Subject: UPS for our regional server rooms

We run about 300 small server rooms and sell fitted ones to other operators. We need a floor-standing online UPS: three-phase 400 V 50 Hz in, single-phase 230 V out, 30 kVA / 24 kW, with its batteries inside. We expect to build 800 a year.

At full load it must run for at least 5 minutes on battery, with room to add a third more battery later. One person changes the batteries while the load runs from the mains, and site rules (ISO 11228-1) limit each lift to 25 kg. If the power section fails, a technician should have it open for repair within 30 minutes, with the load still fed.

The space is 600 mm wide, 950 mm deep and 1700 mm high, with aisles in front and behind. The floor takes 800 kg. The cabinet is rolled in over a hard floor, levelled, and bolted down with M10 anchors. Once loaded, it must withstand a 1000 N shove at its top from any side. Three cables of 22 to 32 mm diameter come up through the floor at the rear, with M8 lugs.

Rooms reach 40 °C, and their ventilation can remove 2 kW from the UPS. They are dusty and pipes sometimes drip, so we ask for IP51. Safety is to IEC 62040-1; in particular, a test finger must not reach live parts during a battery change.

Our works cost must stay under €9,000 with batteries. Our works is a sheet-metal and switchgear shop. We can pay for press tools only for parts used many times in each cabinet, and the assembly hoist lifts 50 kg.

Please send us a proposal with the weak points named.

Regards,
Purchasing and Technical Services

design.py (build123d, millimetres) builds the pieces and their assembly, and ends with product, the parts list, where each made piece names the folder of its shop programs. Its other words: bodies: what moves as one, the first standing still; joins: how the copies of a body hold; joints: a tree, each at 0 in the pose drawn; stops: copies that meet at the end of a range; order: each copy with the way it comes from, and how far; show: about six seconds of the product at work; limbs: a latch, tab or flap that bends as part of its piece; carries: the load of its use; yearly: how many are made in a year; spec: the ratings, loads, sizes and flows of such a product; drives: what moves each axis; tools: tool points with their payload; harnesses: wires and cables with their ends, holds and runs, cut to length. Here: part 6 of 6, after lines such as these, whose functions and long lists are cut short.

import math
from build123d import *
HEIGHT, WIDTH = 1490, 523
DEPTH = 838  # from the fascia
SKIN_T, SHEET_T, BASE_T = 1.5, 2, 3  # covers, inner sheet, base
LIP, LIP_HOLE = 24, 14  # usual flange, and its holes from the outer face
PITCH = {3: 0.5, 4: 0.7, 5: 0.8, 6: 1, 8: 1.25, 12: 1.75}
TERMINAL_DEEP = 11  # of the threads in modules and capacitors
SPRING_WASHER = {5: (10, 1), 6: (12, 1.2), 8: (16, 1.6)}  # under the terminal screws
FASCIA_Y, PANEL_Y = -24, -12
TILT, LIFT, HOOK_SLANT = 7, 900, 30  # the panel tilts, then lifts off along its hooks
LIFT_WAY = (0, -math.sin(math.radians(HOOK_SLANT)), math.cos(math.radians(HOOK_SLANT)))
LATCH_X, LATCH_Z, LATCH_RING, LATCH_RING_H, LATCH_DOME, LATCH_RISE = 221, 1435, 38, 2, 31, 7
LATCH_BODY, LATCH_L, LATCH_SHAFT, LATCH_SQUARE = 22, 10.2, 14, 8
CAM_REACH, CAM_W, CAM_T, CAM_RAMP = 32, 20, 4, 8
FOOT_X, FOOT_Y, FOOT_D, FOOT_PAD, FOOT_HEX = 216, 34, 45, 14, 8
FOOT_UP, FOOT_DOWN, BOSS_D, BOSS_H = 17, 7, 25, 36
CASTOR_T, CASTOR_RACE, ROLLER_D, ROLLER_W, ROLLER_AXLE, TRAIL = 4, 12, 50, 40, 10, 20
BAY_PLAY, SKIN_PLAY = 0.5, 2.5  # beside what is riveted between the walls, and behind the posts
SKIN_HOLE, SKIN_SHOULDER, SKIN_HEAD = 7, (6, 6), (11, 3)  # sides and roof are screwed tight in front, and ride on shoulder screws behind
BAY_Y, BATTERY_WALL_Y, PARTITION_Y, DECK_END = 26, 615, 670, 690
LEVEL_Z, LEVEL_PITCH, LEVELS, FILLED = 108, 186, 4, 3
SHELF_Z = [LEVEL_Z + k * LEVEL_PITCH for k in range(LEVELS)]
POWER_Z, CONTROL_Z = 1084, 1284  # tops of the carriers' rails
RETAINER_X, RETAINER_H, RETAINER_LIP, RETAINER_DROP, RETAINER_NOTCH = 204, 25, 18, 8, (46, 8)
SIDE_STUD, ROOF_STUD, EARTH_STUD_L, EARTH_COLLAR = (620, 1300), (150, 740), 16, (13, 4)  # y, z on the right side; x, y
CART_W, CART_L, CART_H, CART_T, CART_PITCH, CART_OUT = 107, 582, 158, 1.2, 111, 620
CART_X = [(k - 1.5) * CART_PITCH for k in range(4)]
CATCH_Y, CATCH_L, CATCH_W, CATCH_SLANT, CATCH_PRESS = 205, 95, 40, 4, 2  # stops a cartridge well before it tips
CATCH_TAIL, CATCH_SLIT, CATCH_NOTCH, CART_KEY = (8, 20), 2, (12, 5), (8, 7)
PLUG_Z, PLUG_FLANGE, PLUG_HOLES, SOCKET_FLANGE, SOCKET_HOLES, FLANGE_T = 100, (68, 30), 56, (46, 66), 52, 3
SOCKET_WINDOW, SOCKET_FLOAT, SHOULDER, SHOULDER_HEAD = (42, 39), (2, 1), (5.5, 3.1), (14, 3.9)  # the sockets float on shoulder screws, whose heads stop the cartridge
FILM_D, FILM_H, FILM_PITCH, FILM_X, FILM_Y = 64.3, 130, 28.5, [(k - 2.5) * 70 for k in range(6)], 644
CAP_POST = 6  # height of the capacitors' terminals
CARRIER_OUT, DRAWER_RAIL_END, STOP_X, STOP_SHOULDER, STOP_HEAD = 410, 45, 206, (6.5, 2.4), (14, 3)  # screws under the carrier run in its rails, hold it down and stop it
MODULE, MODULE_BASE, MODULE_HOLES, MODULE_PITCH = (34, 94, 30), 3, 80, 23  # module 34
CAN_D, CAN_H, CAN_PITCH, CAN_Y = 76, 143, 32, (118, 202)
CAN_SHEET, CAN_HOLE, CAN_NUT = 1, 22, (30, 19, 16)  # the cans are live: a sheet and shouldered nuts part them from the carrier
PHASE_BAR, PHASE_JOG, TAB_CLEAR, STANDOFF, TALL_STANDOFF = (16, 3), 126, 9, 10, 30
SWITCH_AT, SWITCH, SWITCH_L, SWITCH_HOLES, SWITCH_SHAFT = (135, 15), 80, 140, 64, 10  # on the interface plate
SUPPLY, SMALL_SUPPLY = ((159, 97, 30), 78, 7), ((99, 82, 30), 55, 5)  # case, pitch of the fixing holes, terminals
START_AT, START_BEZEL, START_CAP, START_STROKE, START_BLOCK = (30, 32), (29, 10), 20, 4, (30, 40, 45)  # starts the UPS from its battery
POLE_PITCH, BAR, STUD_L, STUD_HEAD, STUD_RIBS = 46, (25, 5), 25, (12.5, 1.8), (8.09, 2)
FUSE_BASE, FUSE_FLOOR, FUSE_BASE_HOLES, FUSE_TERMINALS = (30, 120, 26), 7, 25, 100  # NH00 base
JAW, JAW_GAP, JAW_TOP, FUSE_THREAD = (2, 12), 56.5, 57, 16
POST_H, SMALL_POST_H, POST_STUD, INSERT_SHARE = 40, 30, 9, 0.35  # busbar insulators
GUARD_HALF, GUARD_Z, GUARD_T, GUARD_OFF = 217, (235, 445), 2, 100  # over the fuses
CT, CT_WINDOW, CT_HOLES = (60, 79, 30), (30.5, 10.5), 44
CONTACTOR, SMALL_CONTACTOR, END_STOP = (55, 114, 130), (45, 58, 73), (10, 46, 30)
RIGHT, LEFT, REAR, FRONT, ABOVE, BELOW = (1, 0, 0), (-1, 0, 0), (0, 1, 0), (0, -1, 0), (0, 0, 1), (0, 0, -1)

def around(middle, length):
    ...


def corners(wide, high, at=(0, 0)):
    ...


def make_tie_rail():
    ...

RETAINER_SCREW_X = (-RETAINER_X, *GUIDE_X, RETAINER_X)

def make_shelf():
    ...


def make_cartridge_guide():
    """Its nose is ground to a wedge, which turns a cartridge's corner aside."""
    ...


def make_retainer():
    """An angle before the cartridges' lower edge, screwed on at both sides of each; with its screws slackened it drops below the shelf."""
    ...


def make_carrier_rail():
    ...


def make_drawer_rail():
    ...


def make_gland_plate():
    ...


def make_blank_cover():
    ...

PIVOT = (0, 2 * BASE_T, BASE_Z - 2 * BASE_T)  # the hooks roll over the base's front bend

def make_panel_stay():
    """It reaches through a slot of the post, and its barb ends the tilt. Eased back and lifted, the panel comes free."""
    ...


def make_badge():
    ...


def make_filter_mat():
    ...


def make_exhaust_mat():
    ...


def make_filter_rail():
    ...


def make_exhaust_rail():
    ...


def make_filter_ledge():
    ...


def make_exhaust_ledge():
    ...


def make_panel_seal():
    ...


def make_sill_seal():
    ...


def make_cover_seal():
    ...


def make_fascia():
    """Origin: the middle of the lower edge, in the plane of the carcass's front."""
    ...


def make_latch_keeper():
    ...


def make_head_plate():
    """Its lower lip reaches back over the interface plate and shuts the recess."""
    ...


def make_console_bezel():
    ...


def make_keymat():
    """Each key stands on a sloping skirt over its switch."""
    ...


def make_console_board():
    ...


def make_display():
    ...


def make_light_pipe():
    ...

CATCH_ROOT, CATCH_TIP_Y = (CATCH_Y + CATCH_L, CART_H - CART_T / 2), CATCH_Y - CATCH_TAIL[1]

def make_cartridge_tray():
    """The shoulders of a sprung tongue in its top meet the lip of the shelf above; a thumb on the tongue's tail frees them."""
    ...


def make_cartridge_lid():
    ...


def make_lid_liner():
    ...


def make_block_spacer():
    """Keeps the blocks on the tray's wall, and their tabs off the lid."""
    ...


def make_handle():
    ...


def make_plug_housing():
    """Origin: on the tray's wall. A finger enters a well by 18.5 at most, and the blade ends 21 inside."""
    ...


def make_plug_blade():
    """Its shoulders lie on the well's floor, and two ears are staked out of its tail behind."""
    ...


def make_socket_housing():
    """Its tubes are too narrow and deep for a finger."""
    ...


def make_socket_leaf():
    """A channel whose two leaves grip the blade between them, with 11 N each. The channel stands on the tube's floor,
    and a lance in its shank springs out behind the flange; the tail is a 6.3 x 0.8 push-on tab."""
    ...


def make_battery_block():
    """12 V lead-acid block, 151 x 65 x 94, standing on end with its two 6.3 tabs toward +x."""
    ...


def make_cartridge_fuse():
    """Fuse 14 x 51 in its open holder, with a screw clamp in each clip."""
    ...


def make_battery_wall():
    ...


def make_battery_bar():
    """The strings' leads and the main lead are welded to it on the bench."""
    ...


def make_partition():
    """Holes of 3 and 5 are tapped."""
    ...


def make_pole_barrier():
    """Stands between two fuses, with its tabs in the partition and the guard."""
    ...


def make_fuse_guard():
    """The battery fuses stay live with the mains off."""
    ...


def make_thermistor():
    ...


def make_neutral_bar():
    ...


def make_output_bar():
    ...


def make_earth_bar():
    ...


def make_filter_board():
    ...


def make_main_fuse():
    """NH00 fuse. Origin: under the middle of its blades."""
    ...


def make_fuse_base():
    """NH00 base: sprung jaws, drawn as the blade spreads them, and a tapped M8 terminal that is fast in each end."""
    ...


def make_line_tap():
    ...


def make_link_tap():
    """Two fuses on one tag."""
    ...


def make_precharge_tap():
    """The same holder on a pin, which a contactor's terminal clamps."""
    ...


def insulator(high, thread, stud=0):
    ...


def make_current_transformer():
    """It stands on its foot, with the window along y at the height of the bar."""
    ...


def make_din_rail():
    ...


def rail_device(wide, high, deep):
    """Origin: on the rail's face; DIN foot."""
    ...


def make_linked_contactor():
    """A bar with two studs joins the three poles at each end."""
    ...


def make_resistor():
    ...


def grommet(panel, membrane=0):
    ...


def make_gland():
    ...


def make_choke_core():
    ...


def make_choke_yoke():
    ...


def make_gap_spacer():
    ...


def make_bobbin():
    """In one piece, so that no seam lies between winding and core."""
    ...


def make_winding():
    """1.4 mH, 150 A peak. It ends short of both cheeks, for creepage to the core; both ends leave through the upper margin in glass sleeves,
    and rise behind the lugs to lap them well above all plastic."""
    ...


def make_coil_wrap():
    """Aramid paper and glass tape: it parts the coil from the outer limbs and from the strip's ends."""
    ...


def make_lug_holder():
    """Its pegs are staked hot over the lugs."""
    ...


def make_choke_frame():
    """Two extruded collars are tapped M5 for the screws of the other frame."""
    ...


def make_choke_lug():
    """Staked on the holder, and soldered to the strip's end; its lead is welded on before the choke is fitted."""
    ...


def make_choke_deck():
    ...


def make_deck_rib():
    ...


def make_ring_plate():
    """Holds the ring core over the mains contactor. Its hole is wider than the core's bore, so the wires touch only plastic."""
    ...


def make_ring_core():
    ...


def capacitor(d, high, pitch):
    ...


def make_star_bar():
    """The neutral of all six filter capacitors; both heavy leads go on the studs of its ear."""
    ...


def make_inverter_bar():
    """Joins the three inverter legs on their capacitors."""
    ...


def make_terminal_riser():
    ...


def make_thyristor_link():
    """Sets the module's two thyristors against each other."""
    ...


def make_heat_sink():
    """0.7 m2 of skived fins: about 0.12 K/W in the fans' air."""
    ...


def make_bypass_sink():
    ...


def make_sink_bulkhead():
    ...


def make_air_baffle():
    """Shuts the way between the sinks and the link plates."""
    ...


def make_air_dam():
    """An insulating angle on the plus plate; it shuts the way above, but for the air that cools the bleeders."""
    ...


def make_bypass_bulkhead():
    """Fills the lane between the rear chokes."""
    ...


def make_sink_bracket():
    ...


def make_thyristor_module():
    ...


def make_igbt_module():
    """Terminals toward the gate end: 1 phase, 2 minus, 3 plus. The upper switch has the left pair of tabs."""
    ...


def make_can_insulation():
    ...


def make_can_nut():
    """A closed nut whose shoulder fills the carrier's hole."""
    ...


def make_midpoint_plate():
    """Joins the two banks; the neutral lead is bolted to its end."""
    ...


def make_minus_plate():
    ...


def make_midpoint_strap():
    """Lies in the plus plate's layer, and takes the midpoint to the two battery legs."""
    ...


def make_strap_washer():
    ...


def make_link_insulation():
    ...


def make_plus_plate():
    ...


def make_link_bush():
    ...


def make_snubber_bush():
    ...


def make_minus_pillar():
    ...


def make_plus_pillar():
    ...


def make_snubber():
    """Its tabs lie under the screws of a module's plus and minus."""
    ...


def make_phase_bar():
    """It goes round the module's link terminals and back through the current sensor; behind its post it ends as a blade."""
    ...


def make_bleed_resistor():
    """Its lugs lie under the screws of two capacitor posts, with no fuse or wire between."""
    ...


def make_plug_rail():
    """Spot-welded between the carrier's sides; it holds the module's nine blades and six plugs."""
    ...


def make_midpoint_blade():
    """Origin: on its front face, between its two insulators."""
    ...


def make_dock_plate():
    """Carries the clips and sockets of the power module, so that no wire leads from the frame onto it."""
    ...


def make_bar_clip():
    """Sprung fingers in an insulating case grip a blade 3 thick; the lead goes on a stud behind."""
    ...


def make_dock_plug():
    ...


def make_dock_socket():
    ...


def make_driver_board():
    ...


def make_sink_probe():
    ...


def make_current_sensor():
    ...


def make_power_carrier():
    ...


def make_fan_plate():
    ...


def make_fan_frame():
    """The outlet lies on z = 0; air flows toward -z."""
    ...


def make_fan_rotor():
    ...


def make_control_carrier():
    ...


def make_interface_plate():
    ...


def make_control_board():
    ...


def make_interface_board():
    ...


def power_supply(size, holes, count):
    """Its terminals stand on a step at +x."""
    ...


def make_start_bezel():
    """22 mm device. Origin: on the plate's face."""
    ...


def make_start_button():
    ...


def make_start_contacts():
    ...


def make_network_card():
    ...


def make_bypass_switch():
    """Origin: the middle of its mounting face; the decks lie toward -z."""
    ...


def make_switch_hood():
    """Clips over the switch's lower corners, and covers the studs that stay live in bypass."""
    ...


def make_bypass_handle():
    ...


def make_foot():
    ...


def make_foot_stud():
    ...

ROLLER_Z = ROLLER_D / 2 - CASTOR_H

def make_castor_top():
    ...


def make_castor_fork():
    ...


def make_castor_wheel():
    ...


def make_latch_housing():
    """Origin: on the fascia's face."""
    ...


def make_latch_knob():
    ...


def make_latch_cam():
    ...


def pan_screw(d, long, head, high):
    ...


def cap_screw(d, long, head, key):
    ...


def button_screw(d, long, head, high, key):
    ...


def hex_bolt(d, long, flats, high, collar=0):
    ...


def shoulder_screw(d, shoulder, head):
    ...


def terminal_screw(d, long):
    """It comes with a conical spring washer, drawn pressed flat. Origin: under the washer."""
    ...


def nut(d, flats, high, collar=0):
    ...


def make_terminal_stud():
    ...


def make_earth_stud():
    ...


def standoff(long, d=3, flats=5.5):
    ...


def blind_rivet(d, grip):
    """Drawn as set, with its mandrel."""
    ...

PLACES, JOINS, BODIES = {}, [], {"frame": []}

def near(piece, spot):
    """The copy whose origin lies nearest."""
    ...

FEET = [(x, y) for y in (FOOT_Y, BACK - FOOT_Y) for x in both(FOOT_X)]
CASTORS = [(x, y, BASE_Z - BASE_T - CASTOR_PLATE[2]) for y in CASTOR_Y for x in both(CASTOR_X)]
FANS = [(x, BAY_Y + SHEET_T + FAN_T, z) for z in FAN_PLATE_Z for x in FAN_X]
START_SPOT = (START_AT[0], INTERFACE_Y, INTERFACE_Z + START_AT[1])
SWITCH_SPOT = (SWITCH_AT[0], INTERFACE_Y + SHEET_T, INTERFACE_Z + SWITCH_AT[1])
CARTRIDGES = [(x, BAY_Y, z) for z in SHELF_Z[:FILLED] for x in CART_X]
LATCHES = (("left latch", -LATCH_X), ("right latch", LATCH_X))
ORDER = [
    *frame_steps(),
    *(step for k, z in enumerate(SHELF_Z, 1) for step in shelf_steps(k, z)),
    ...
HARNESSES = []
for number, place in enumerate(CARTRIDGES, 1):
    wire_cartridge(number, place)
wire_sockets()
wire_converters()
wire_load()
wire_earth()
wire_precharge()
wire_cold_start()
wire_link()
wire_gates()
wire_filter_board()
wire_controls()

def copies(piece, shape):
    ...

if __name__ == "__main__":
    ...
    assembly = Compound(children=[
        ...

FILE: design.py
        *copies("Panel stay", make_panel_stay()),  # Panel stay
        *copies("Filter rail", make_filter_rail()),  # Filter rail
        *copies("Filter ledge", make_filter_ledge()),  # Filter ledge
        *copies("Filter mat", make_filter_mat()),  # Filter mat
        *copies("Panel seal", make_panel_seal()),  # Panel seal
        *copies("Sill seal", make_sill_seal()),  # Sill seal
        *copies("Cover seal", make_cover_seal()),  # Cover seal
        *copies("Exhaust rail", make_exhaust_rail()),  # Exhaust rail
        *copies("Exhaust ledge", make_exhaust_ledge()),  # Exhaust ledge
        *copies("Exhaust mat", make_exhaust_mat()),  # Exhaust mat
        *copies("Fascia", make_fascia()),  # Fascia
        *copies("Badge", make_badge()),  # Badge
        *copies("Shelf", make_shelf()),  # Shelf
        *copies("Cartridge guide", make_cartridge_guide()),  # Cartridge guide
        *copies("Retainer", make_retainer()),  # Retainer
        *copies("Carrier rail", make_carrier_rail()),  # Carrier rail
        *copies("Drawer rail", make_drawer_rail()),  # Drawer rail
        *copies("Dock plate", make_dock_plate()),  # Dock plate
        *copies("Tie rail", make_tie_rail()),  # Tie rail
        *copies("Gland plate", make_gland_plate()),  # Gland plate
        *copies("Blank cover", make_blank_cover()),  # Blank cover
        *copies("Battery wall", make_battery_wall()),  # Battery wall
        *copies("Partition", make_partition()),  # Partition
        *copies("Pole barrier", make_pole_barrier()),  # Pole barrier
        *copies("Fuse guard", make_fuse_guard()),  # Fuse guard
        *copies("Choke deck", make_choke_deck()),  # Choke deck
        *copies("Deck rib", make_deck_rib()),  # Deck rib
        *copies("Ring plate", make_ring_plate()),  # Ring plate
        *copies("Power carrier", make_power_carrier()),  # Power carrier
        *copies("Plug rail", make_plug_rail()),  # Plug rail
        *copies("Sink bulkhead", make_sink_bulkhead()),  # Sink bulkhead
        *copies("Sink bracket", make_sink_bracket()),  # Sink bracket
        *copies("Bypass bulkhead", make_bypass_bulkhead()),  # Bypass bulkhead
        *copies("Air baffle", make_air_baffle()),  # Air baffle
        *copies("Air dam", make_air_dam()),  # Air dam
        *copies("Fan plate", make_fan_plate()),  # Fan plate
        *copies("Control carrier", make_control_carrier()),  # Control carrier
        *copies("Interface plate", make_interface_plate()),  # Interface plate
        *copies("Head plate", make_head_plate()),  # Head plate
        *copies("Latch keeper", make_latch_keeper()),  # Latch keeper
        *copies("Cartridge tray", make_cartridge_tray()),  # Cartridge tray
        *copies("Cartridge lid", make_cartridge_lid()),  # Cartridge lid
        *copies("Lid liner", make_lid_liner()),  # Lid liner
        *copies("Block spacer", make_block_spacer()),  # Block spacer
        *copies("Plug housing", make_plug_housing()),  # Plug housing
        *copies("Plug blade", make_plug_blade()),  # Plug blade
        *copies("Handle", make_handle()),  # Handle
        *copies("Console bezel", make_console_bezel()),  # Console bezel
        *copies("Keymat", make_keymat()),  # Keymat
        *copies("Socket housing", make_socket_housing()),  # Socket housing
        *copies("Bobbin", make_bobbin()),  # Bobbin
        *copies("Lug holder", make_lug_holder()),  # Lug holder
        *copies("Socket leaf", make_socket_leaf()),  # Socket leaf
        *copies("Battery bar", make_battery_bar()),  # Battery bar
        *copies("Neutral bar", make_neutral_bar()),  # Neutral bar
        *copies("Output bar", make_output_bar()),  # Output bar
        *copies("Earth bar", make_earth_bar()),  # Earth bar
        *copies("Choke lug", make_choke_lug()),  # Choke lug
        *copies("Star bar", make_star_bar()),  # Star bar
        *copies("Inverter bar", make_inverter_bar()),  # Inverter bar
        *copies("Thyristor link", make_thyristor_link()),  # Thyristor link
        *copies("Phase bar", make_phase_bar()),  # Phase bar
        *copies("Midpoint plate", make_midpoint_plate()),  # Midpoint plate
        *copies("Midpoint strap", make_midpoint_strap()),  # Midpoint strap
        *copies("Midpoint blade", make_midpoint_blade()),  # Midpoint blade
        *copies("Minus plate", make_minus_plate()),  # Minus plate
        *copies("Plus plate", make_plus_plate()),  # Plus plate
        *copies("Link bush", make_link_bush()),  # Link bush
        *copies("Strap washer", make_strap_washer()),  # Strap washer
        *copies("Snubber bush", make_snubber_bush()),  # Snubber bush
        *copies("Minus pillar", make_minus_pillar()),  # Minus pillar
        *copies("Plus pillar", make_plus_pillar()),  # Plus pillar
        *copies("Terminal riser", make_terminal_riser()),  # Terminal riser
        *copies("Choke core", make_choke_core()),  # Choke core
        *copies("Choke yoke", make_choke_yoke()),  # Choke yoke
        *copies("Gap spacer", make_gap_spacer()),  # Gap spacer
        *copies("Link insulation", make_link_insulation()),  # Link insulation
        *copies("Can insulation", make_can_insulation()),  # Can insulation
        *copies("Winding", make_winding()),  # Winding
        *copies("Coil wrap", make_coil_wrap()),  # Coil wrap
        *copies("Choke frame", make_choke_frame()),  # Choke frame
        *copies("Heat sink", make_heat_sink()),  # Heat sink
        *copies("Bypass sink", make_bypass_sink()),  # Bypass sink
        *copies("Console board", make_console_board()),  # Console board
        *copies("Driver board", make_driver_board()),  # Driver board
        *copies("Control board", make_control_board()),  # Control board
        *copies("Interface board", make_interface_board()),  # Interface board
        *copies("Filter board", make_filter_board()),  # Filter board
        *copies("Castor top", make_castor_top()),  # Castor top
        *copies("Castor fork", make_castor_fork()),  # Castor fork
        *copies("Castor wheel", make_castor_wheel()),  # Castor wheel
        *copies("Foot", make_foot()),  # Foot
        *copies("Foot stud", make_foot_stud()),  # Foot stud
        *copies("Latch housing", make_latch_housing()),  # Latch housing
        *copies("Latch knob", make_latch_knob()),  # Latch knob
        *copies("Latch cam", make_latch_cam()),  # Latch cam
        *copies("Latch nut", nut(LATCH_BODY, 27, 4)),  # Latch nut
        *copies("Battery block", make_battery_block()),  # Battery block
        *copies("Cartridge fuse", make_cartridge_fuse()),  # Cartridge fuse
        *copies("Display", make_display()),  # Display
        *copies("Light pipe", make_light_pipe()),  # Light pipe
        *copies("Battery fuse", make_main_fuse()),  # Battery fuse
        *copies("Mains fuse", make_main_fuse()),  # Mains fuse
        *copies("Bypass fuse", make_main_fuse()),  # Bypass fuse
        *copies("Inverter fuse", make_main_fuse()),  # Inverter fuse
        *copies("Battery fuse base", make_fuse_base()),  # Battery fuse base
        *copies("Mains fuse base", make_fuse_base()),  # Mains fuse base
        *copies("Bypass fuse base", make_fuse_base()),  # Bypass fuse base
        *copies("Inverter fuse base", make_fuse_base()),  # Inverter fuse base
        *copies("Line tap", make_line_tap()),  # Line tap
        *copies("Link tap", make_link_tap()),  # Link tap
        *copies("Precharge tap", make_precharge_tap()),  # Precharge tap
        *copies("Insulator", insulator(POST_H, 8)),  # Insulator
        *copies("Small insulator", insulator(SMALL_POST_H, 6)),  # Small insulator
        *copies("Stud insulator", insulator(SMALL_POST_H, 6, POST_STUD)),  # Stud insulator
        *copies("Thermistor", make_thermistor()),  # Thermistor
        *copies("Sink probe", make_sink_probe()),  # Sink probe
        *copies("Current transformer", make_current_transformer()),  # Current transformer
        *copies("DIN rail", make_din_rail()),  # DIN rail
        *copies("End stop", rail_device(*END_STOP)),  # End stop
        *copies("Contactor", rail_device(*CONTACTOR)),  # Contactor
        *copies("Battery contactor", rail_device(*CONTACTOR)),  # Battery contactor
        *copies("Linked contactor", make_linked_contactor()),  # Linked contactor
        *copies("Precharge contactor", rail_device(*SMALL_CONTACTOR)),  # Precharge contactor
        *copies("Precharge resistor", make_resistor()),  # Precharge resistor
        *copies("Bleed resistor", make_bleed_resistor()),  # Bleed resistor
        *copies("Bar clip", make_bar_clip()),  # Bar clip
        *copies("Dock plug", make_dock_plug()),  # Dock plug
        *copies("Dock socket", make_dock_socket()),  # Dock socket
        *copies("Link plug", make_dock_plug()),  # Link plug
        *copies("Link socket", make_dock_socket()),  # Link socket
        *copies("Grommet", grommet(SHEET_T)),  # Grommet
        *copies("Membrane grommet", grommet(SKIN_T, 1)),  # Membrane grommet
        *copies("Gland", make_gland()),  # Gland
        *copies("Gland nut", nut(40, 50, 9.5)),  # Gland nut
        *copies("Filter capacitor", capacitor(FILM_D, FILM_H, FILM_PITCH)),  # Filter capacitor
        *copies("Link capacitor", capacitor(CAN_D, CAN_H, CAN_PITCH)),  # Link capacitor
        *copies("Can nut", make_can_nut()),  # Can nut
        *copies("Ring core", make_ring_core()),  # Ring core
        *copies("Snubber", make_snubber()),  # Snubber
        *copies("IGBT module", make_igbt_module()),  # IGBT module
        *copies("Battery IGBT module", make_igbt_module()),  # Battery IGBT module
        *copies("Thyristor module", make_thyristor_module()),  # Thyristor module
        *copies("Current sensor", make_current_sensor()),  # Current sensor
        *copies("Fan frame", make_fan_frame()),  # Fan frame
        *copies("Fan rotor", make_fan_rotor()),  # Fan rotor
        *copies("Mains supply", power_supply(*SUPPLY)),  # Mains supply
        *copies("Link supply", power_supply(*SUPPLY)),  # Link supply
        *copies("Bypass supply", power_supply(*SMALL_SUPPLY)),  # Bypass supply
        *copies("Start bezel", make_start_bezel()),  # Start bezel
        *copies("Start button", make_start_button()),  # Start button
        *copies("Start contacts", make_start_contacts()),  # Start contacts
        *copies("Network card", make_network_card()),  # Network card
        *copies("Bypass switch", make_bypass_switch()),  # Bypass switch
        *copies("Bypass handle", make_bypass_handle()),  # Bypass handle
        *copies("Switch hood", make_switch_hood()),  # Switch hood
        *copies("Terminal stud", make_terminal_stud()),  # Terminal stud
        *copies("Earth stud", make_earth_stud()),  # Earth stud
        *copies("Nut M5", nut(5, 8, 4.7)),  # Nut M5
        *copies("Flange nut M8", nut(8, 13, 8, 17.9)),  # Flange nut M8
        *copies("Flange bolt M6x10", hex_bolt(6, 10, 10, 6.6, 14.2)),  # Flange bolt M6x10
        *copies("Flange bolt M6x12", hex_bolt(6, 12, 10, 6.6, 14.2)),  # Flange bolt M6x12
        *copies("Flange bolt M8x16", hex_bolt(8, 16, 13, 8.1, 18)),  # Flange bolt M8x16
        *copies("Flange bolt M8x20", hex_bolt(8, 20, 13, 8.1, 18)),  # Flange bolt M8x20
        *copies("Standoff", standoff(STANDOFF)),  # Standoff
        *copies("Nylon standoff", standoff(STANDOFF)),  # Nylon standoff
        *copies("Nylon screw", pan_screw(3, 6, 5.6, 2.4)),  # Nylon screw
        *copies("Tall standoff", standoff(TALL_STANDOFF)),  # Tall standoff
        *copies("Guard post", standoff(GUARD_OFF, 5, 10)),  # Guard post
        *copies("Rivet 4.8x8", blind_rivet(4.8, 2 * SHEET_T)),  # Rivet 4.8x8
        *copies("Rivet 4.8x10", blind_rivet(4.8, 2 * SHEET_T + BAY_PLAY)),  # Rivet 4.8x10
        *copies("Rivet 4.8x12", blind_rivet(4.8, 3 * SHEET_T + BAY_PLAY)),  # Rivet 4.8x12
        *copies("Rivet 3.2x8", blind_rivet(3.2, FLANGE_T + CART_T)),  # Rivet 3.2x8
        *copies("Rivet 3.2x6", blind_rivet(3.2, 2 * CART_T)),  # Rivet 3.2x6
        *copies("Screw M3x6", pan_screw(3, 6, 5.6, 2.4)),  # Screw M3x6
        *copies("Screw M4x8", pan_screw(4, 8, 8, 3.1)),  # Screw M4x8
        *copies("Screw M5x10", pan_screw(5, 10, 9.5, 3.7)),  # Screw M5x10
        *copies("Terminal screw M5x12", terminal_screw(5, 12)),  # Terminal screw M5x12
        *copies("Terminal screw M5x30", terminal_screw(5, 30)),  # Terminal screw M5x30
        *copies("Terminal screw M6x12", terminal_screw(6, 12)),  # Terminal screw M6x12
        *copies("Terminal screw M6x14", terminal_screw(6, 14)),  # Terminal screw M6x14
        *copies("Terminal screw M6x16", terminal_screw(6, 16)),  # Terminal screw M6x16
        *copies("Terminal screw M6x30", terminal_screw(6, 30)),  # Terminal screw M6x30
        *copies("Terminal screw M8x16", terminal_screw(8, 16)),  # Terminal screw M8x16
        *copies("Earthing screw", hex_bolt(5, 10, 8, 5.4, 11.8)),  # Earthing screw
        *copies("Drawer screw", pan_screw(5, 10, 9.5, 3.7)),  # Drawer screw
        *copies("Retainer screw", pan_screw(5, 10, 9.5, 3.7)),  # Retainer screw
        *copies("Stop screw", shoulder_screw(5, STOP_SHOULDER, STOP_HEAD)),  # Stop screw
        *copies("Skin screw", shoulder_screw(5, SKIN_SHOULDER, SKIN_HEAD)),  # Skin screw
        *copies("Shoulder screw", shoulder_screw(4, SHOULDER, SHOULDER_HEAD)),  # Shoulder screw
        *copies("Cam screw", pan_screw(4, 8, 8, 3.1)),  # Cam screw
        *copies("Cap screw M5x70", cap_screw(5, 70, 8.5, 4)),  # Cap screw M5x70
        *copies("Cap screw M6x12", cap_screw(6, 12, 10, 5)),  # Cap screw M6x12
        *copies("Button screw M6x10", button_screw(6, 10, 10.5, 3.3, 4)),  # Button screw M6x10
        *copies("Bolt M8x12", hex_bolt(8, 12, 13, 5.3)),  # Bolt M8x12
        *copies("Thin nut M12", nut(12, 18, 6)),  # Thin nut M12
        *copies("Fan screw", pan_screw(4.8, 13, 9.1, 4)),  # Fan screw
        *copies("Tapping screw 2.9x6.5", pan_screw(2.9, 6.5, 5.5, 2.4)),  # Tapping screw 2.9x6.5
        *copies("Tapping screw 3.5x9.5", pan_screw(3.5, 9.5, 6.6, 2.9)),  # Tapping screw 3.5x9.5
    ])


# ======== What the pieces are


def made(material, finish, *names, **more):
    return {name: {"folder": name.lower().replace(" ", "_"), "material": material, "finish": finish, **more} for name in names}


def bought(name, material, finish, grams, *threads, **more):
    return {"bought": name, "material": material, "finish": finish, "grams": grams, **({"threads": list(threads)} if threads else {}), **more}


def thread(male, d, z, long, at=(0, 0), pitch=None):
    return {"male": male, "d": d, "pitch": pitch or PITCH[d], "from": [*at, z], "to": [*at, z + long]}


def can_threads(high, pitch):
    return thread(MALE, 12, 0, -16), *(thread(FEMALE, 6, high + CAP_POST, -TERMINAL_DEEP, (0, y)) for y in around(0, pitch))


def post_threads(high, d):
    return thread(FEMALE, d, 0, INSERT_SHARE * high), thread(FEMALE, d, high, -INSERT_SHARE * high)


MALE, FEMALE = True, False
MODULE_THREADS = {d: [thread(FEMALE, d, MODULE[2], -TERMINAL_DEEP, (0, k * MODULE_PITCH)) for k in (-1, 0, 1)] for d in (5, 6)}
SUPPLY_THREADS, SMALL_SUPPLY_THREADS = ([thread(FEMALE, 3, 0, 5, (x, 0)) for x in around(0, holes)] for _, holes, _ in (SUPPLY, SMALL_SUPPLY))
CASTOR = "low-build swivel castor, top plate 100 x 80, 50 x 40 nylon roller, 300 kg"
LEVELLER = "levelling foot M12 x 40, fixed base 45, 450 kg"
LATCH = "quarter-turn latch for a 22 mm hole, slotted, with O-ring friction, nut and cam"
AXIAL_FAN = "axial fan 120 x 120 x 38 with brushless motor 24 V 7 W, 185 m3/h"
CAM_SWITCH = "changeover cam switch 160 A 400 V, make before break, with detents and auxiliary contact"
GLAND = "nylon cable gland M40 x 1.5 with locknut and blanking plug, for cable 22 to 32"
MAIN_FUSES = {line: f"NH00 fuse {rating}, in a one-pole base with sprung jaws and M8 terminals" for line, rating in
              (("Battery", "100 A 440 V DC"), ("Mains", "63 A 690 V, gR"), ("Bypass", "160 A 690 V, gS"), ("Inverter", "160 A 690 V AC 440 V DC, gR"))}
PUSH_BUTTON = "flush push button 22 mm, spring return, two make contacts 10 A 440 V DC with blow-out magnets"

PIECES = {
    **made("mild steel S235", "#2b2c2e paint", "Base pan", "Castor plate", "Base channel", "Foot boss", "Floor bracket"),
    **made("steel DC01", "#2b2c2e paint", "Post", "Inner wall"),
    **made("steel DC01", "#4b4e50 paint", "Side panel", "Rear cover", "Terminal cover", "Exhaust rail", "Exhaust ledge"),
    **made("steel DC01", "#38393b paint", "Roof"),
    **made("steel DC01", "#a4aaad paint", "Front panel", "Panel hook", "Panel stay", "Filter rail", "Filter ledge"),
    **made("galvanised steel DX51D", "zinc steel", "Shelf", "Cartridge guide", "Retainer", "Carrier rail", "Gland plate", "Blank cover", "Battery wall", "Partition",
           "Choke deck", "Power carrier", "Sink bulkhead", "Sink bracket", "Bypass bulkhead", "Fan plate", "Control carrier", "Interface plate", "Head plate",
           "Deck rib", "Ring plate", "Tie rail", "Latch keeper", "Cartridge tray", "Cartridge lid", "Handle", "Drawer rail", "Dock plate", "Plug rail"),
    **made("stainless steel 304", "stainless steel", "Choke frame"),
    **made("PC-ABS V0", "#48494b plastic", "Fascia"),
    **made("PC-ABS V0", "#2c2c2e plastic", "Console bezel"),
    **made("silicone", "grey rubber", "Keymat"),
    **made("PBT-GF30 V0", "black plastic", "Plug housing", "Socket housing", "Bobbin"),
    **made("PBT-GF30 V0", "black plastic", "Lug holder", set=True),
    **made("PC", "white plastic", "Badge"),
    **made("foam", "#101112 foam", "Filter mat", "Exhaust mat", "Panel seal", "Sill seal", "Cover seal"),
    **made("polyester film", "white plastic", "Lid liner"),
    **made("G10 laminate", "#d6d8a8 plastic", "Gap spacer", "Link insulation"),
    **made("beryllium copper", "tin", "Socket leaf", flexible=True),  # mill-hardened strip
    **made("copper ETP", "tin", "Plug blade", set=True),
    **made("copper ETP", "tin", "Battery bar", "Neutral bar", "Output bar", "Earth bar", "Star bar", "Inverter bar", "Midpoint strap", "Midpoint blade", "Strap washer",
           "Thyristor link", "Phase bar", "Midpoint plate", "Minus plate", "Plus plate", "Link bush", "Snubber bush", "Minus pillar", "Plus pillar", "Terminal riser"),
    **made("copper ETP", "copper", "Choke lug"),
    **made("electrical steel NO20", "dark grey steel", "Choke core", "Choke yoke"),
    **made("copper winding", "copper", "Winding"),
    **made("aluminium 6063-T6", "aluminium", "Heat sink", "Bypass sink"),
    **made("FR4", "green", "Console board", "Driver board", "Control board", "Interface board", "Filter board"),
    **made("GPO-3 laminate", "red plastic", "Pole barrier", "Air baffle", "Air dam"),
    **made("PC V0", "clear", "Fuse guard", "Can insulation"),
    **made("PVC", "grey plastic", "Block spacer"),

    **made("insulation winding", "#d9a850 plastic", "Coil wrap"),
    "Castor top": bought(CASTOR, "zinc steel", "zinc steel", 320),
    "Castor fork": bought(CASTOR, "zinc steel", "zinc steel", 230),
    "Castor wheel": bought(CASTOR, "PA6", "black plastic", 85),
    "Foot": bought(LEVELLER, "PA6-GF30", "black plastic", 27),
    "Foot stud": bought(LEVELLER, "zinc steel", "zinc steel", 60, thread(MALE, 12, FOOT_PAD + FOOT_HEX, 40)),
    "Latch housing": bought(LATCH, "PA6-GF30", "#3a3b3d plastic", 8, thread(MALE, LATCH_BODY, 0, -10, pitch=1.5)),
    "Latch knob": bought(LATCH, "zinc", "#3a3b3d paint", 30, thread(FEMALE, 4, -LATCH_L - CAM_T, 10)),
    "Latch cam": bought(LATCH, "zinc steel", "zinc steel", 17),
    "Latch nut": bought(LATCH, "zinc steel", "zinc steel", 8, thread(FEMALE, LATCH_BODY, 0, 4, pitch=1.5)),
    "Battery block": bought("sealed lead-acid battery 12 V 9 Ah, 151 x 65 x 94, tabs 6.3", "ABS filled with lead and acid", "#2a2a2c plastic", 2650),
    "Cartridge fuse": bought("fuse 14 x 51, 32 A 440 V DC, in an open holder", "ceramic", "white ceramic", 45),
    **{f"{line} fuse": bought(name, "ceramic", "white ceramic", 180) for line, name in MAIN_FUSES.items()},
    **{f"{line} fuse base": bought(name, "BMC with copper", "light grey plastic", 130, *(thread(FEMALE, 8, FUSE_BASE[2], -FUSE_THREAD, (0, y)) for y in around(0, FUSE_TERMINALS)))
       for line, name in MAIN_FUSES.items()},
    "Line tap": bought("bolt-on voltage tap M8 with fuse 10 x 38, 6 A 500 V AC 440 V DC, 100 kA", "PA6-GF30 V0 with copper and ceramic", "grey plastic", 28),
    "Link tap": bought("bolt-on voltage tap M6 with two fuses 10 x 38, 2 A 1000 V DC", "PA6-GF30 V0 with copper and ceramic", "grey plastic", 46),
    "Precharge tap": bought("fuse holder with a 6 mm pin terminal and fuse 10 x 38, 6 A 500 V AC 440 V DC, 100 kA", "PA6-GF30 V0 with copper and ceramic", "grey plastic", 24),
    "Display": bought("LCD module 20 x 4, view 86 x 25, green backlight, 5 V 0.3 W", "glass", "#62bd80, lit", 50),
    "Light pipe": bought("press-in light pipe 3 x 7.5", "PC", "grey plastic", 0.1),
    "Insulator": bought("busbar insulator 40 high M8", "BMC with brass inserts", "red plastic", 79, *post_threads(POST_H, 8)),
    "Small insulator": bought("busbar insulator 30 high M6", "BMC with brass inserts", "red plastic", 33, *post_threads(SMALL_POST_H, 6)),
    "Stud insulator": bought("busbar insulator 30 high M6, with a stud at its foot", "BMC with brass inserts", "red plastic", 36,
                             thread(MALE, 6, 0, -POST_STUD), post_threads(SMALL_POST_H, 6)[1]),
    "Thermistor": bought("screw-in thermistor M4, NTC 10 kohm, with leads", "brass", "brass", 4, thread(MALE, 4, 0, -6)),
    "Sink probe": bought("thermistor probe 4 x 18, NTC 10 kohm, insulated, board mount", "brass filled with resin", "brass", 1),
    "Current transformer": bought("current transformer 250 A to 0.1 A, 2500 turns, window 30.5 x 10.5, with foot", "PC V0 with iron and copper", "black plastic", 280,
                                  *(thread(FEMALE, 4, 0, 8, (x, 0)) for x in around(0, CT_HOLES))),
    "DIN rail": bought("DIN rail 35 x 7.5, 360 long", "zinc steel", "zinc steel", 125),
    "End stop": bought("screw end clamp for 35 mm rail", "PA6 V0", "grey plastic", 12),
    "Contactor": bought("rail contactor 65 A 400 V, three poles, coil 24 V DC", "PA6-GF30 V0", "light grey plastic", 556),
    "Battery contactor": bought("rail contactor 80 A 440 V DC with blow-out magnets, coil 24 V DC", "PA6-GF30 V0", "light grey plastic", 600),
    "Linked contactor": bought("rail contactor 65 A 400 V, three poles linked for 180 A, coil 24 V DC", "PA6-GF30 V0 with copper", "light grey plastic", 750),
    "Precharge contactor": bought("rail contactor 9 A 440 V DC with blow-out magnets, coil 24 V DC", "PA6-GF30 V0", "light grey plastic", 130),
    "Precharge resistor": bought("aluminium-housed resistor 47 ohm 50 W", "aluminium", "brass", 35),
    "Bleed resistor": bought("tubular wirewound resistor 6.8 kohm 50 W, 16 x 100, bolt-on lugs M6", "ceramic", "green ceramic", 45),
    "Bar clip": bought("floating busbar clip 160 A 690 V for a 3 mm blade, snap-in panel mount, M8 stud", "PA6-GF30 V0 with copper", "black plastic", 55),
    **{f"Dock {half}": bought(f"blind-mate {half}, Micro-Fit 2x5, 5 A, snap-in panel mount", "PA6 V0 with brass", "black plastic", 7) for half in ("plug", "socket")},
    **{f"Link {half}": bought(f"blind-mate {half}, Mini-Fit 2x4, 9 A 600 V to earth, snap-in panel mount", "PA6 V0 with brass", "white plastic", 8) for half in ("plug", "socket")},
    "Grommet": bought("rubber grommet for a 40 mm hole, 40 x 32, 2 mm panel", "rubber", "black rubber", 7, flexible=True),
    "Membrane grommet": bought("rubber membrane grommet for a 40 mm hole, 1.5 mm panel", "rubber", "black rubber", 8, flexible=True),
    "Gland": bought(GLAND, "PA6", "light grey plastic", 80, thread(MALE, 40, 0, -14, pitch=1.5)),
    "Gland nut": bought(GLAND, "PA6", "light grey plastic", 10, thread(FEMALE, 40, 0, 9.5, pitch=1.5)),
    "Filter capacitor": bought("AC film capacitor 60 uF 330 V, 64 x 130", "aluminium filled with film and resin", "aluminium", 500, *can_threads(FILM_H, FILM_PITCH)),
    "Link capacitor": bought("electrolytic capacitor 4700 uF 450 V, 76 x 143", "aluminium filled with foil", "black plastic", 830, *can_threads(CAN_H, CAN_PITCH)),
    "Can nut": bought("insulating cap nut M12 for capacitors, shoulder for a 22 mm hole", "PA6", "white plastic", 6, thread(FEMALE, 12, 0, CAN_NUT[2] - SHEET_T)),
    "Ring core": bought("nanocrystalline ring core 63 x 50 x 30, in a case with two feet", "PBT V0 filled with iron tape", "blue plastic", 215),
    "Snubber": bought("snubber film capacitor 0.47 uF 1200 V, tabs at 23 for a 34 mm module", "PBT V0 filled with film and resin", "blue plastic", 30),
    "IGBT module": bought("IGBT half-bridge module 94 x 34, 1200 V 100 A, gate tabs 2.8", "PBT-GF30 V0 on copper", "light grey plastic", 145, *MODULE_THREADS[5]),
    "Battery IGBT module": bought("IGBT half-bridge module 94 x 34, 650 V 200 A, gate tabs 2.8", "PBT-GF30 V0 on copper", "light grey plastic", 150, *MODULE_THREADS[5]),
    "Thyristor module": bought("dual thyristor module 34 mm, 1600 V 160 A", "PBT-GF30 V0 on copper", "light grey plastic", 165, *MODULE_THREADS[6]),
    "Current sensor": bought("Hall current sensor 100 A, window 18 x 8, board mount", "PBT-GF30 V0", "blue plastic", 20),
    "Fan frame": bought(AXIAL_FAN, "PBT, glass-filled", "black plastic", 180),
    "Fan rotor": bought(AXIAL_FAN, "PBT, glass-filled, on a steel ring magnet", "dark grey plastic", 124),
    "Mains supply": bought("enclosed power supply 230 V AC or 120 to 430 V DC to 24 V 150 W, 159 x 97 x 30", "aluminium", "aluminium", 480, *SUPPLY_THREADS),
    "Link supply": bought("enclosed converter 250 to 1500 V DC to 24 V 150 W, 159 x 97 x 30", "aluminium", "aluminium", 480, *SUPPLY_THREADS),
    "Bypass supply": bought("enclosed power supply 230 V AC to 24 V 50 W, 99 x 82 x 30", "aluminium", "aluminium", 230, *SMALL_SUPPLY_THREADS),
    "Start bezel": bought(PUSH_BUTTON, "PA6-GF30", "black plastic", 10, thread(MALE, LATCH_BODY, 0, -10, pitch=1.5)),
    "Start button": bought(PUSH_BUTTON, "PA6", "green plastic", 2),
    "Start contacts": bought(PUSH_BUTTON, "PA6-GF30 V0 with copper", "dark grey plastic", 60, thread(FEMALE, LATCH_BODY, 0, -10, pitch=1.5)),
    "Network card": bought("network management card with sensor port, 24 V 3 W", "steel and FR4", "black plastic", 150),
    "Bypass switch": bought(CAM_SWITCH, "PA6-GF30 V0 with copper", "dark grey plastic", 1700, *(thread(FEMALE, 5, 0, -10, at) for at in corners(SWITCH_HOLES, SWITCH_HOLES))),
    "Bypass handle": bought(CAM_SWITCH, "PA6-GF30", "red plastic", 60),
    "Switch hood": bought("clip-on terminal cover, 80 wide", "PC V0", "clear", 47, flexible=True),
    "Terminal stud": bought("press-in stud M8 x 25, ribbed under its head", "steel, class 8.8", "zinc steel", 10, thread(MALE, 8, STUD_RIBS[1], STUD_L - STUD_RIBS[1])),
    "Earth stud": bought("earthing weld stud M5 with collar 13 x 4, steel 4.8", "mild steel", "steel", 6, thread(MALE, 5, EARTH_COLLAR[1], EARTH_STUD_L - EARTH_COLLAR[1])),
    "Flange nut M8": bought("serrated flange nut M8, class 8, zinc plated, DIN 6923", "steel, class 8", "zinc steel", 7.9, thread(FEMALE, 8, 0, 8)),
    **{f"Flange bolt M{d}x{long}": bought(f"hex flange bolt M{d} x {long}, class 8.8, zinc plated, DIN 6921", "steel, class 8.8", "zinc steel", grams, thread(MALE, d, 0, -long))
       for d, long, grams in ((6, 10, 7.1), (6, 12, 7.5), (8, 16, 15.9), (8, 20, 17.4))},
    **{f"Terminal screw M{d}x{long}": bought(f"hexagon socket screw M{d} x {long} with captive conical spring washer, class 8.8, zinc plated", "steel, class 8.8", "zinc steel", grams,
                                             thread(MALE, d, 0, SPRING_WASHER[d][1] - long)) for d, long, grams in ((5, 12, 3), (5, 30, 5.3), (6, 12, 6), (6, 14, 6.3), (6, 16, 6.7), (6, 30, 9.2), (8, 16, 15))},
    "Earthing screw": bought("serrated hex flange screw M5 x 10, class 8.8, zinc plated, DIN 6921", "steel, class 8.8", "zinc steel", 4.2, thread(MALE, 5, 0, -10)),
    "Nylon standoff": bought("nylon hexagon standoff M3 x 10 with stud", "PA6", "white plastic", 0.3, thread(MALE, 3, 0, -6), thread(FEMALE, 3, STANDOFF, -6)),
    "Nylon screw": bought("nylon pan head screw M3 x 6", "PA6", "white plastic", 0.1, thread(MALE, 3, 0, -6)),
    "Standoff": bought("brass hexagon standoff M3 x 10 with stud", "brass", "brass", 2.2, thread(MALE, 3, 0, -6), thread(FEMALE, 3, STANDOFF, -6)),
    "Tall standoff": bought("brass hexagon standoff M3 x 30 with stud", "brass", "brass", 6.6, thread(MALE, 3, 0, -6), thread(FEMALE, 3, TALL_STANDOFF, -6)),
    "Guard post": bought("insulating hexagon standoff M5 x 100, brass stud and insert", "PA6-GF30 V0 with brass", "black plastic", 16, thread(MALE, 5, 0, -10), thread(FEMALE, 5, GUARD_OFF, -10)),
    **{name: bought(f"low-head shoulder screw M{d} x 6, shoulder {wide} x {long}, head {head[0]}", "steel, class 8.8", "zinc steel", grams, thread(MALE, d, -long, -6))
       for name, d, (wide, long), head, grams in (("Shoulder screw", 4, SHOULDER, SHOULDER_HEAD, 5.6), ("Stop screw", 5, STOP_SHOULDER, STOP_HEAD, 4.8), ("Skin screw", 5, SKIN_SHOULDER, SKIN_HEAD, 4.1))},
    "Rivet 4.8x8": bought("blind rivet 4.8 x 8, ISO 15979, steel", "mild steel", "zinc steel", 2.1, set=True),
    "Rivet 4.8x10": bought("blind rivet 4.8 x 10, ISO 15979, steel", "mild steel", "zinc steel", 2.3, set=True),
    "Rivet 4.8x12": bought("blind rivet 4.8 x 12, ISO 15979, steel", "mild steel", "zinc steel", 2.6, set=True),
    "Rivet 3.2x8": bought("blind rivet 3.2 x 8, ISO 15979, steel", "mild steel", "zinc steel", 0.8, set=True),
    "Rivet 3.2x6": bought("blind rivet 3.2 x 6, ISO 15979, steel", "mild steel", "zinc steel", 0.7, set=True),
    **{f"Screw {size}": {"bought": f"ISO7045 {size}"} for size in ("M3x6", "M4x8", "M5x10")},
    **{f"Cap screw {size}": {"bought": f"ISO4762 {size}"} for size in ("M5x70", "M6x12")},
    **{f"Tapping screw {size}": {"bought": f"TAPPING {size}"} for size in ("2.9x6.5", "3.5x9.5")},
    "Retainer screw": {"bought": "ISO7045 M5x10"},
    "Drawer screw": {"bought": "ISO7045 M5x10"},
    "Cam screw": {"bought": "ISO7045 M4x8"},
    "Fan screw": {"bought": "TAPPING 4.8x13"},
    "Button screw M6x10": {"bought": "ISO7380 M6x10"},
    "Bolt M8x12": {"bought": "ISO4017 M8x12"},
    "Nut M5": {"bought": "ISO4032 M5"},
    "Thin nut M12": {"bought": "ISO4035 M12"},
}


# ======== What moves


def joint(name, kind, at, axis, on="frame", **more):
    return {"name": name, "type": kind, "on": on, "moves": name, "at": list(at), "axis": list(axis), **more}


def level_of(cartridge):
    return (cartridge - 1) // len(CART_X) + 1


UNLATCHED = {name: 90 for name, _ in LATCHES}
PANEL_OFF = {**UNLATCHED, "panel.slide": LIFT}
FAN_SPEED = 2800 * 6  # degrees a second
UNSCREWED = {f"drawer screw {k}": 360 * 12 / PITCH[5] for k in range(1, len(PLACES["Drawer screw"]) + 1)}

JOINTS = [
    joint("panel", "turn-slide", PIVOT, LIFT_WAY, about=RIGHT, range={"turn": [0, TILT], "slide": [0, LIFT]}, after=UNLATCHED, comes_out=True, holds_by="hand"),
    *(joint(name, "hinge", (x, FASCIA_Y, LATCH_Z), REAR if x < 0 else FRONT, "panel", range=[0, 90], holds_by=[f"Latch knob-{k}", f"Latch housing-{k}"])
      for k, (name, x) in enumerate(LATCHES, 1)),
    *(joint(f"retainer {k}", "slide", (0, BAY_Y, z), BELOW, range=[0, RETAINER_DROP], holds_by=[f"Retainer screw-{k * len(RETAINER_SCREW_X)}", f"Retainer-{k}"]) for k, z in enumerate(SHELF_Z, 1)),
    *(joint(f"cartridge {k}", "slide", spot, FRONT, range=[0, CART_OUT], comes_out=True, after={**PANEL_OFF, f"retainer {level_of(k)}": RETAINER_DROP, f"catch {k}": CATCH_PRESS})
      for k, spot in enumerate(CARTRIDGES, 1)),
    joint("bypass handle", "hinge", SWITCH_SPOT, REAR, range=[0, 90], holds_by=["Bypass handle-1", "Bypass switch-1"]),
    joint("start button", "slide", START_SPOT, REAR, range=[0, START_STROKE]),
    joint("power module", "slide", (0, BAY_Y, POWER_Z), FRONT, range=[0, CARRIER_OUT], after={**PANEL_OFF, **UNSCREWED}),
    *(joint(name, "screw", place.position, FRONT, pitch=PITCH[5], range=[0, turned], comes_out=True, after=PANEL_OFF) for (name, turned), place in zip(UNSCREWED.items(), PLACES["Drawer screw"])),
    *(joint(f"fan {k}", "hinge", spot, FRONT, "power module" if spot[2] > POWER_Z else "frame") for k, spot in enumerate(FANS, 1)),
    *(joint(f"foot {k}", "screw", (*spot, 0), ABOVE, pitch=PITCH[12], range=[-360 * FOOT_DOWN / PITCH[12], 360 * FOOT_UP / PITCH[12]])
      for k, spot in enumerate(FEET, 1)),
    *(joint(f"castor {k}", "hinge", spot, ABOVE) for k, spot in enumerate(CASTORS, 1)),
    *(joint(f"wheel {k}", "hinge", (x, y + TRAIL, z + ROLLER_Z), RIGHT, f"castor {k}") for k, (x, y, z) in enumerate(CASTORS, 1)),
]
CATCH_BOX = [[-(CATCH_W + CATCH_SLIT) / 2, CATCH_TIP_Y - CATCH_SLIT / 2, CART_H - 2 * CART_T], [(CATCH_W + CATCH_SLIT) / 2, CATCH_ROOT[0], CART_H + LIP]]
LIMBS = [{"name": f"catch {k}", "of": f"Cartridge tray-{k}", "box": CATCH_BOX, "at": list(Vector(spot) + (0, *CATCH_ROOT)), "axis": list(RIGHT), "range": [0, CATCH_PRESS]}
         for k, spot in enumerate(CARTRIDGES, 1)]

product = {
    "name": "Three-phase UPS cabinet, 30 kVA",
    "yearly": 800,
    "pieces": PIECES,
    "bodies": BODIES,
    "joins": JOINS,
    "joints": JOINTS,
    "limbs": LIMBS,
    "stops": [{"joint": f"cartridge {k}", "at": 0, "between": [f"Cartridge tray-{k}", f"Shoulder screw-{2 * k}"]} for k in range(1, len(CARTRIDGES) + 1)]
    + [{"joint": "panel.turn", "at": TILT, "between": ["Panel stay-2", "Post-1"]}, {"joint": "power module", "at": CARRIER_OUT, "between": ["Stop screw-2", "Drawer rail-1"]}],
    "carries": [{"on": [f"Shelf-{LEVELS}"], "newtons": 1000}],  # the fourth battery module
    "drives": [{"joint": f"fan {k}", "by": [rotor.replace("rotor", "frame"), rotor], "rated": 0.015, "peak": 0.03, "speed": FAN_SPEED, "brake": False}
               for k in range(1, len(FANS) + 1) for rotor in BODIES[f"fan {k}"]],
    # Supplies:
    #   mains, 3 x 400 V, 37 A: 63 A fuses, contactor, ring core, capacitors, chokes, dock, three rectifier legs, link of +-400 V
    #   battery, +-192 V, 66 A: cartridges, bars, 100 A fuses, contactor, chokes, dock, one leg on each half of the link
    #   inverter, 230 V, 130 A: three legs, dock, chokes, capacitors, 160 A fuse, contactor, hand switch, output stud
    #   bypass, 230 V, 130 A: 160 A fuse; through the backfeed contactor and the thyristors, or straight, to the hand switch
    #   precharge: 6 A taps (Line sense), diodes of the filter board, two resistors (Precharge feed), contactor (Precharge) or button (Cold start),
    #     6 A taps on the battery contactor, battery legs, link
    #   controls, 24 V, 4 A: one supply from any live phase or the bypass over those diodes (Supply feed), and one from the link over 2 A taps (Link taps, Link feed),
    #     to the control board (Control supply), which fuses every branch; with the battery contactor open, only the measuring dividers draw on the battery
    #   static bypass, 24 V, 1.2 A: a third supply on the bypass line (Supply feed, Bypass supply); it fires the thyristors unless a running controller blocks it,
    #     and runs the three fans in front of their sink while it does (Choke fans)
    # From the control board: six fans (Choke fans, Fan feed, Power fans); five contactors, the current transformer and the batteries' thermistor (Coils);
    # sixteen gates, eight current sensors and the sinks' thermistors (Gate drive, Driver lead); the filter board (Measuring), and through it all voltages
    # (Line sense, Link feed) and the thyristors (Thyristor gates); their sink's thermistor (Bypass heat); the hand switch's contact (Hand switch);
    # Console; Card; and the interface board (Ports), where the installer plugs in the emergency-off loop and the bus to cabinets in parallel.
    "harnesses": HARNESSES,
    "order": ORDER,
    "show": [
        {"light": True, "seconds": 0.5},
        {"move": UNLATCHED, "seconds": 0.6},
        {"move": {"panel.turn": TILT}, "seconds": 0.6},
        {"move": {"panel.turn": TILT / 2}, "seconds": 0.3},
        {"move": {"panel.slide": LIFT}, "seconds": 1},
        {"move": {f"fan {k}": 1440 for k in range(1, len(FANS) + 1)}, "seconds": 1.2, "steady": True},
        {"move": {"bypass handle": 90, "retainer 2": RETAINER_DROP}, "seconds": 0.6},
        {"move": {"cartridge 7": CATCH_Y - SHEET_T - 0.5}, "seconds": 0.8},
        {"move": {"catch 7": CATCH_PRESS}, "seconds": 0.3},
        {"move": {"cartridge 7": 0.75 * CART_OUT}, "seconds": 0.6},
    ],
    "spec": {
        "size": [WIDTH, DEPTH, HEIGHT],
        "grams": 656000,
        "volts": 400, "amps": 130, "watts": 24000, "hz": 50, "ka": 30, "cooling": "AF", "ip": "IP51",
        "watts_lost": 1500,
        "swap": {"pull": list(FRONT), "grip": near("Handle", CARTRIDGES[0]), "release": "retainer 1", "live": True, "tools": True},
        "mates": [["DIN rail-1", "DIN rail"], ["Contactor-1", "DIN foot"], ["Gland plate-1", "gland hole M40"], ["Heat sink-1", "sink 34"],
                  ["Bypass sink-1", "sink 34"], ["IGBT module-1", "module 34"], ["Choke core-1", "EI core 150"], ["Bobbin-1", "EI bobbin 150"],
                  ["Terminal stud-1", "stud M8"], ["Fascia-1", "22 mm hole"], ["Start bezel-1", "22 mm device"], ["Mains fuse-1", "NH00 fuse"], ["Mains fuse base-1", "NH00 base"]],
    },
}
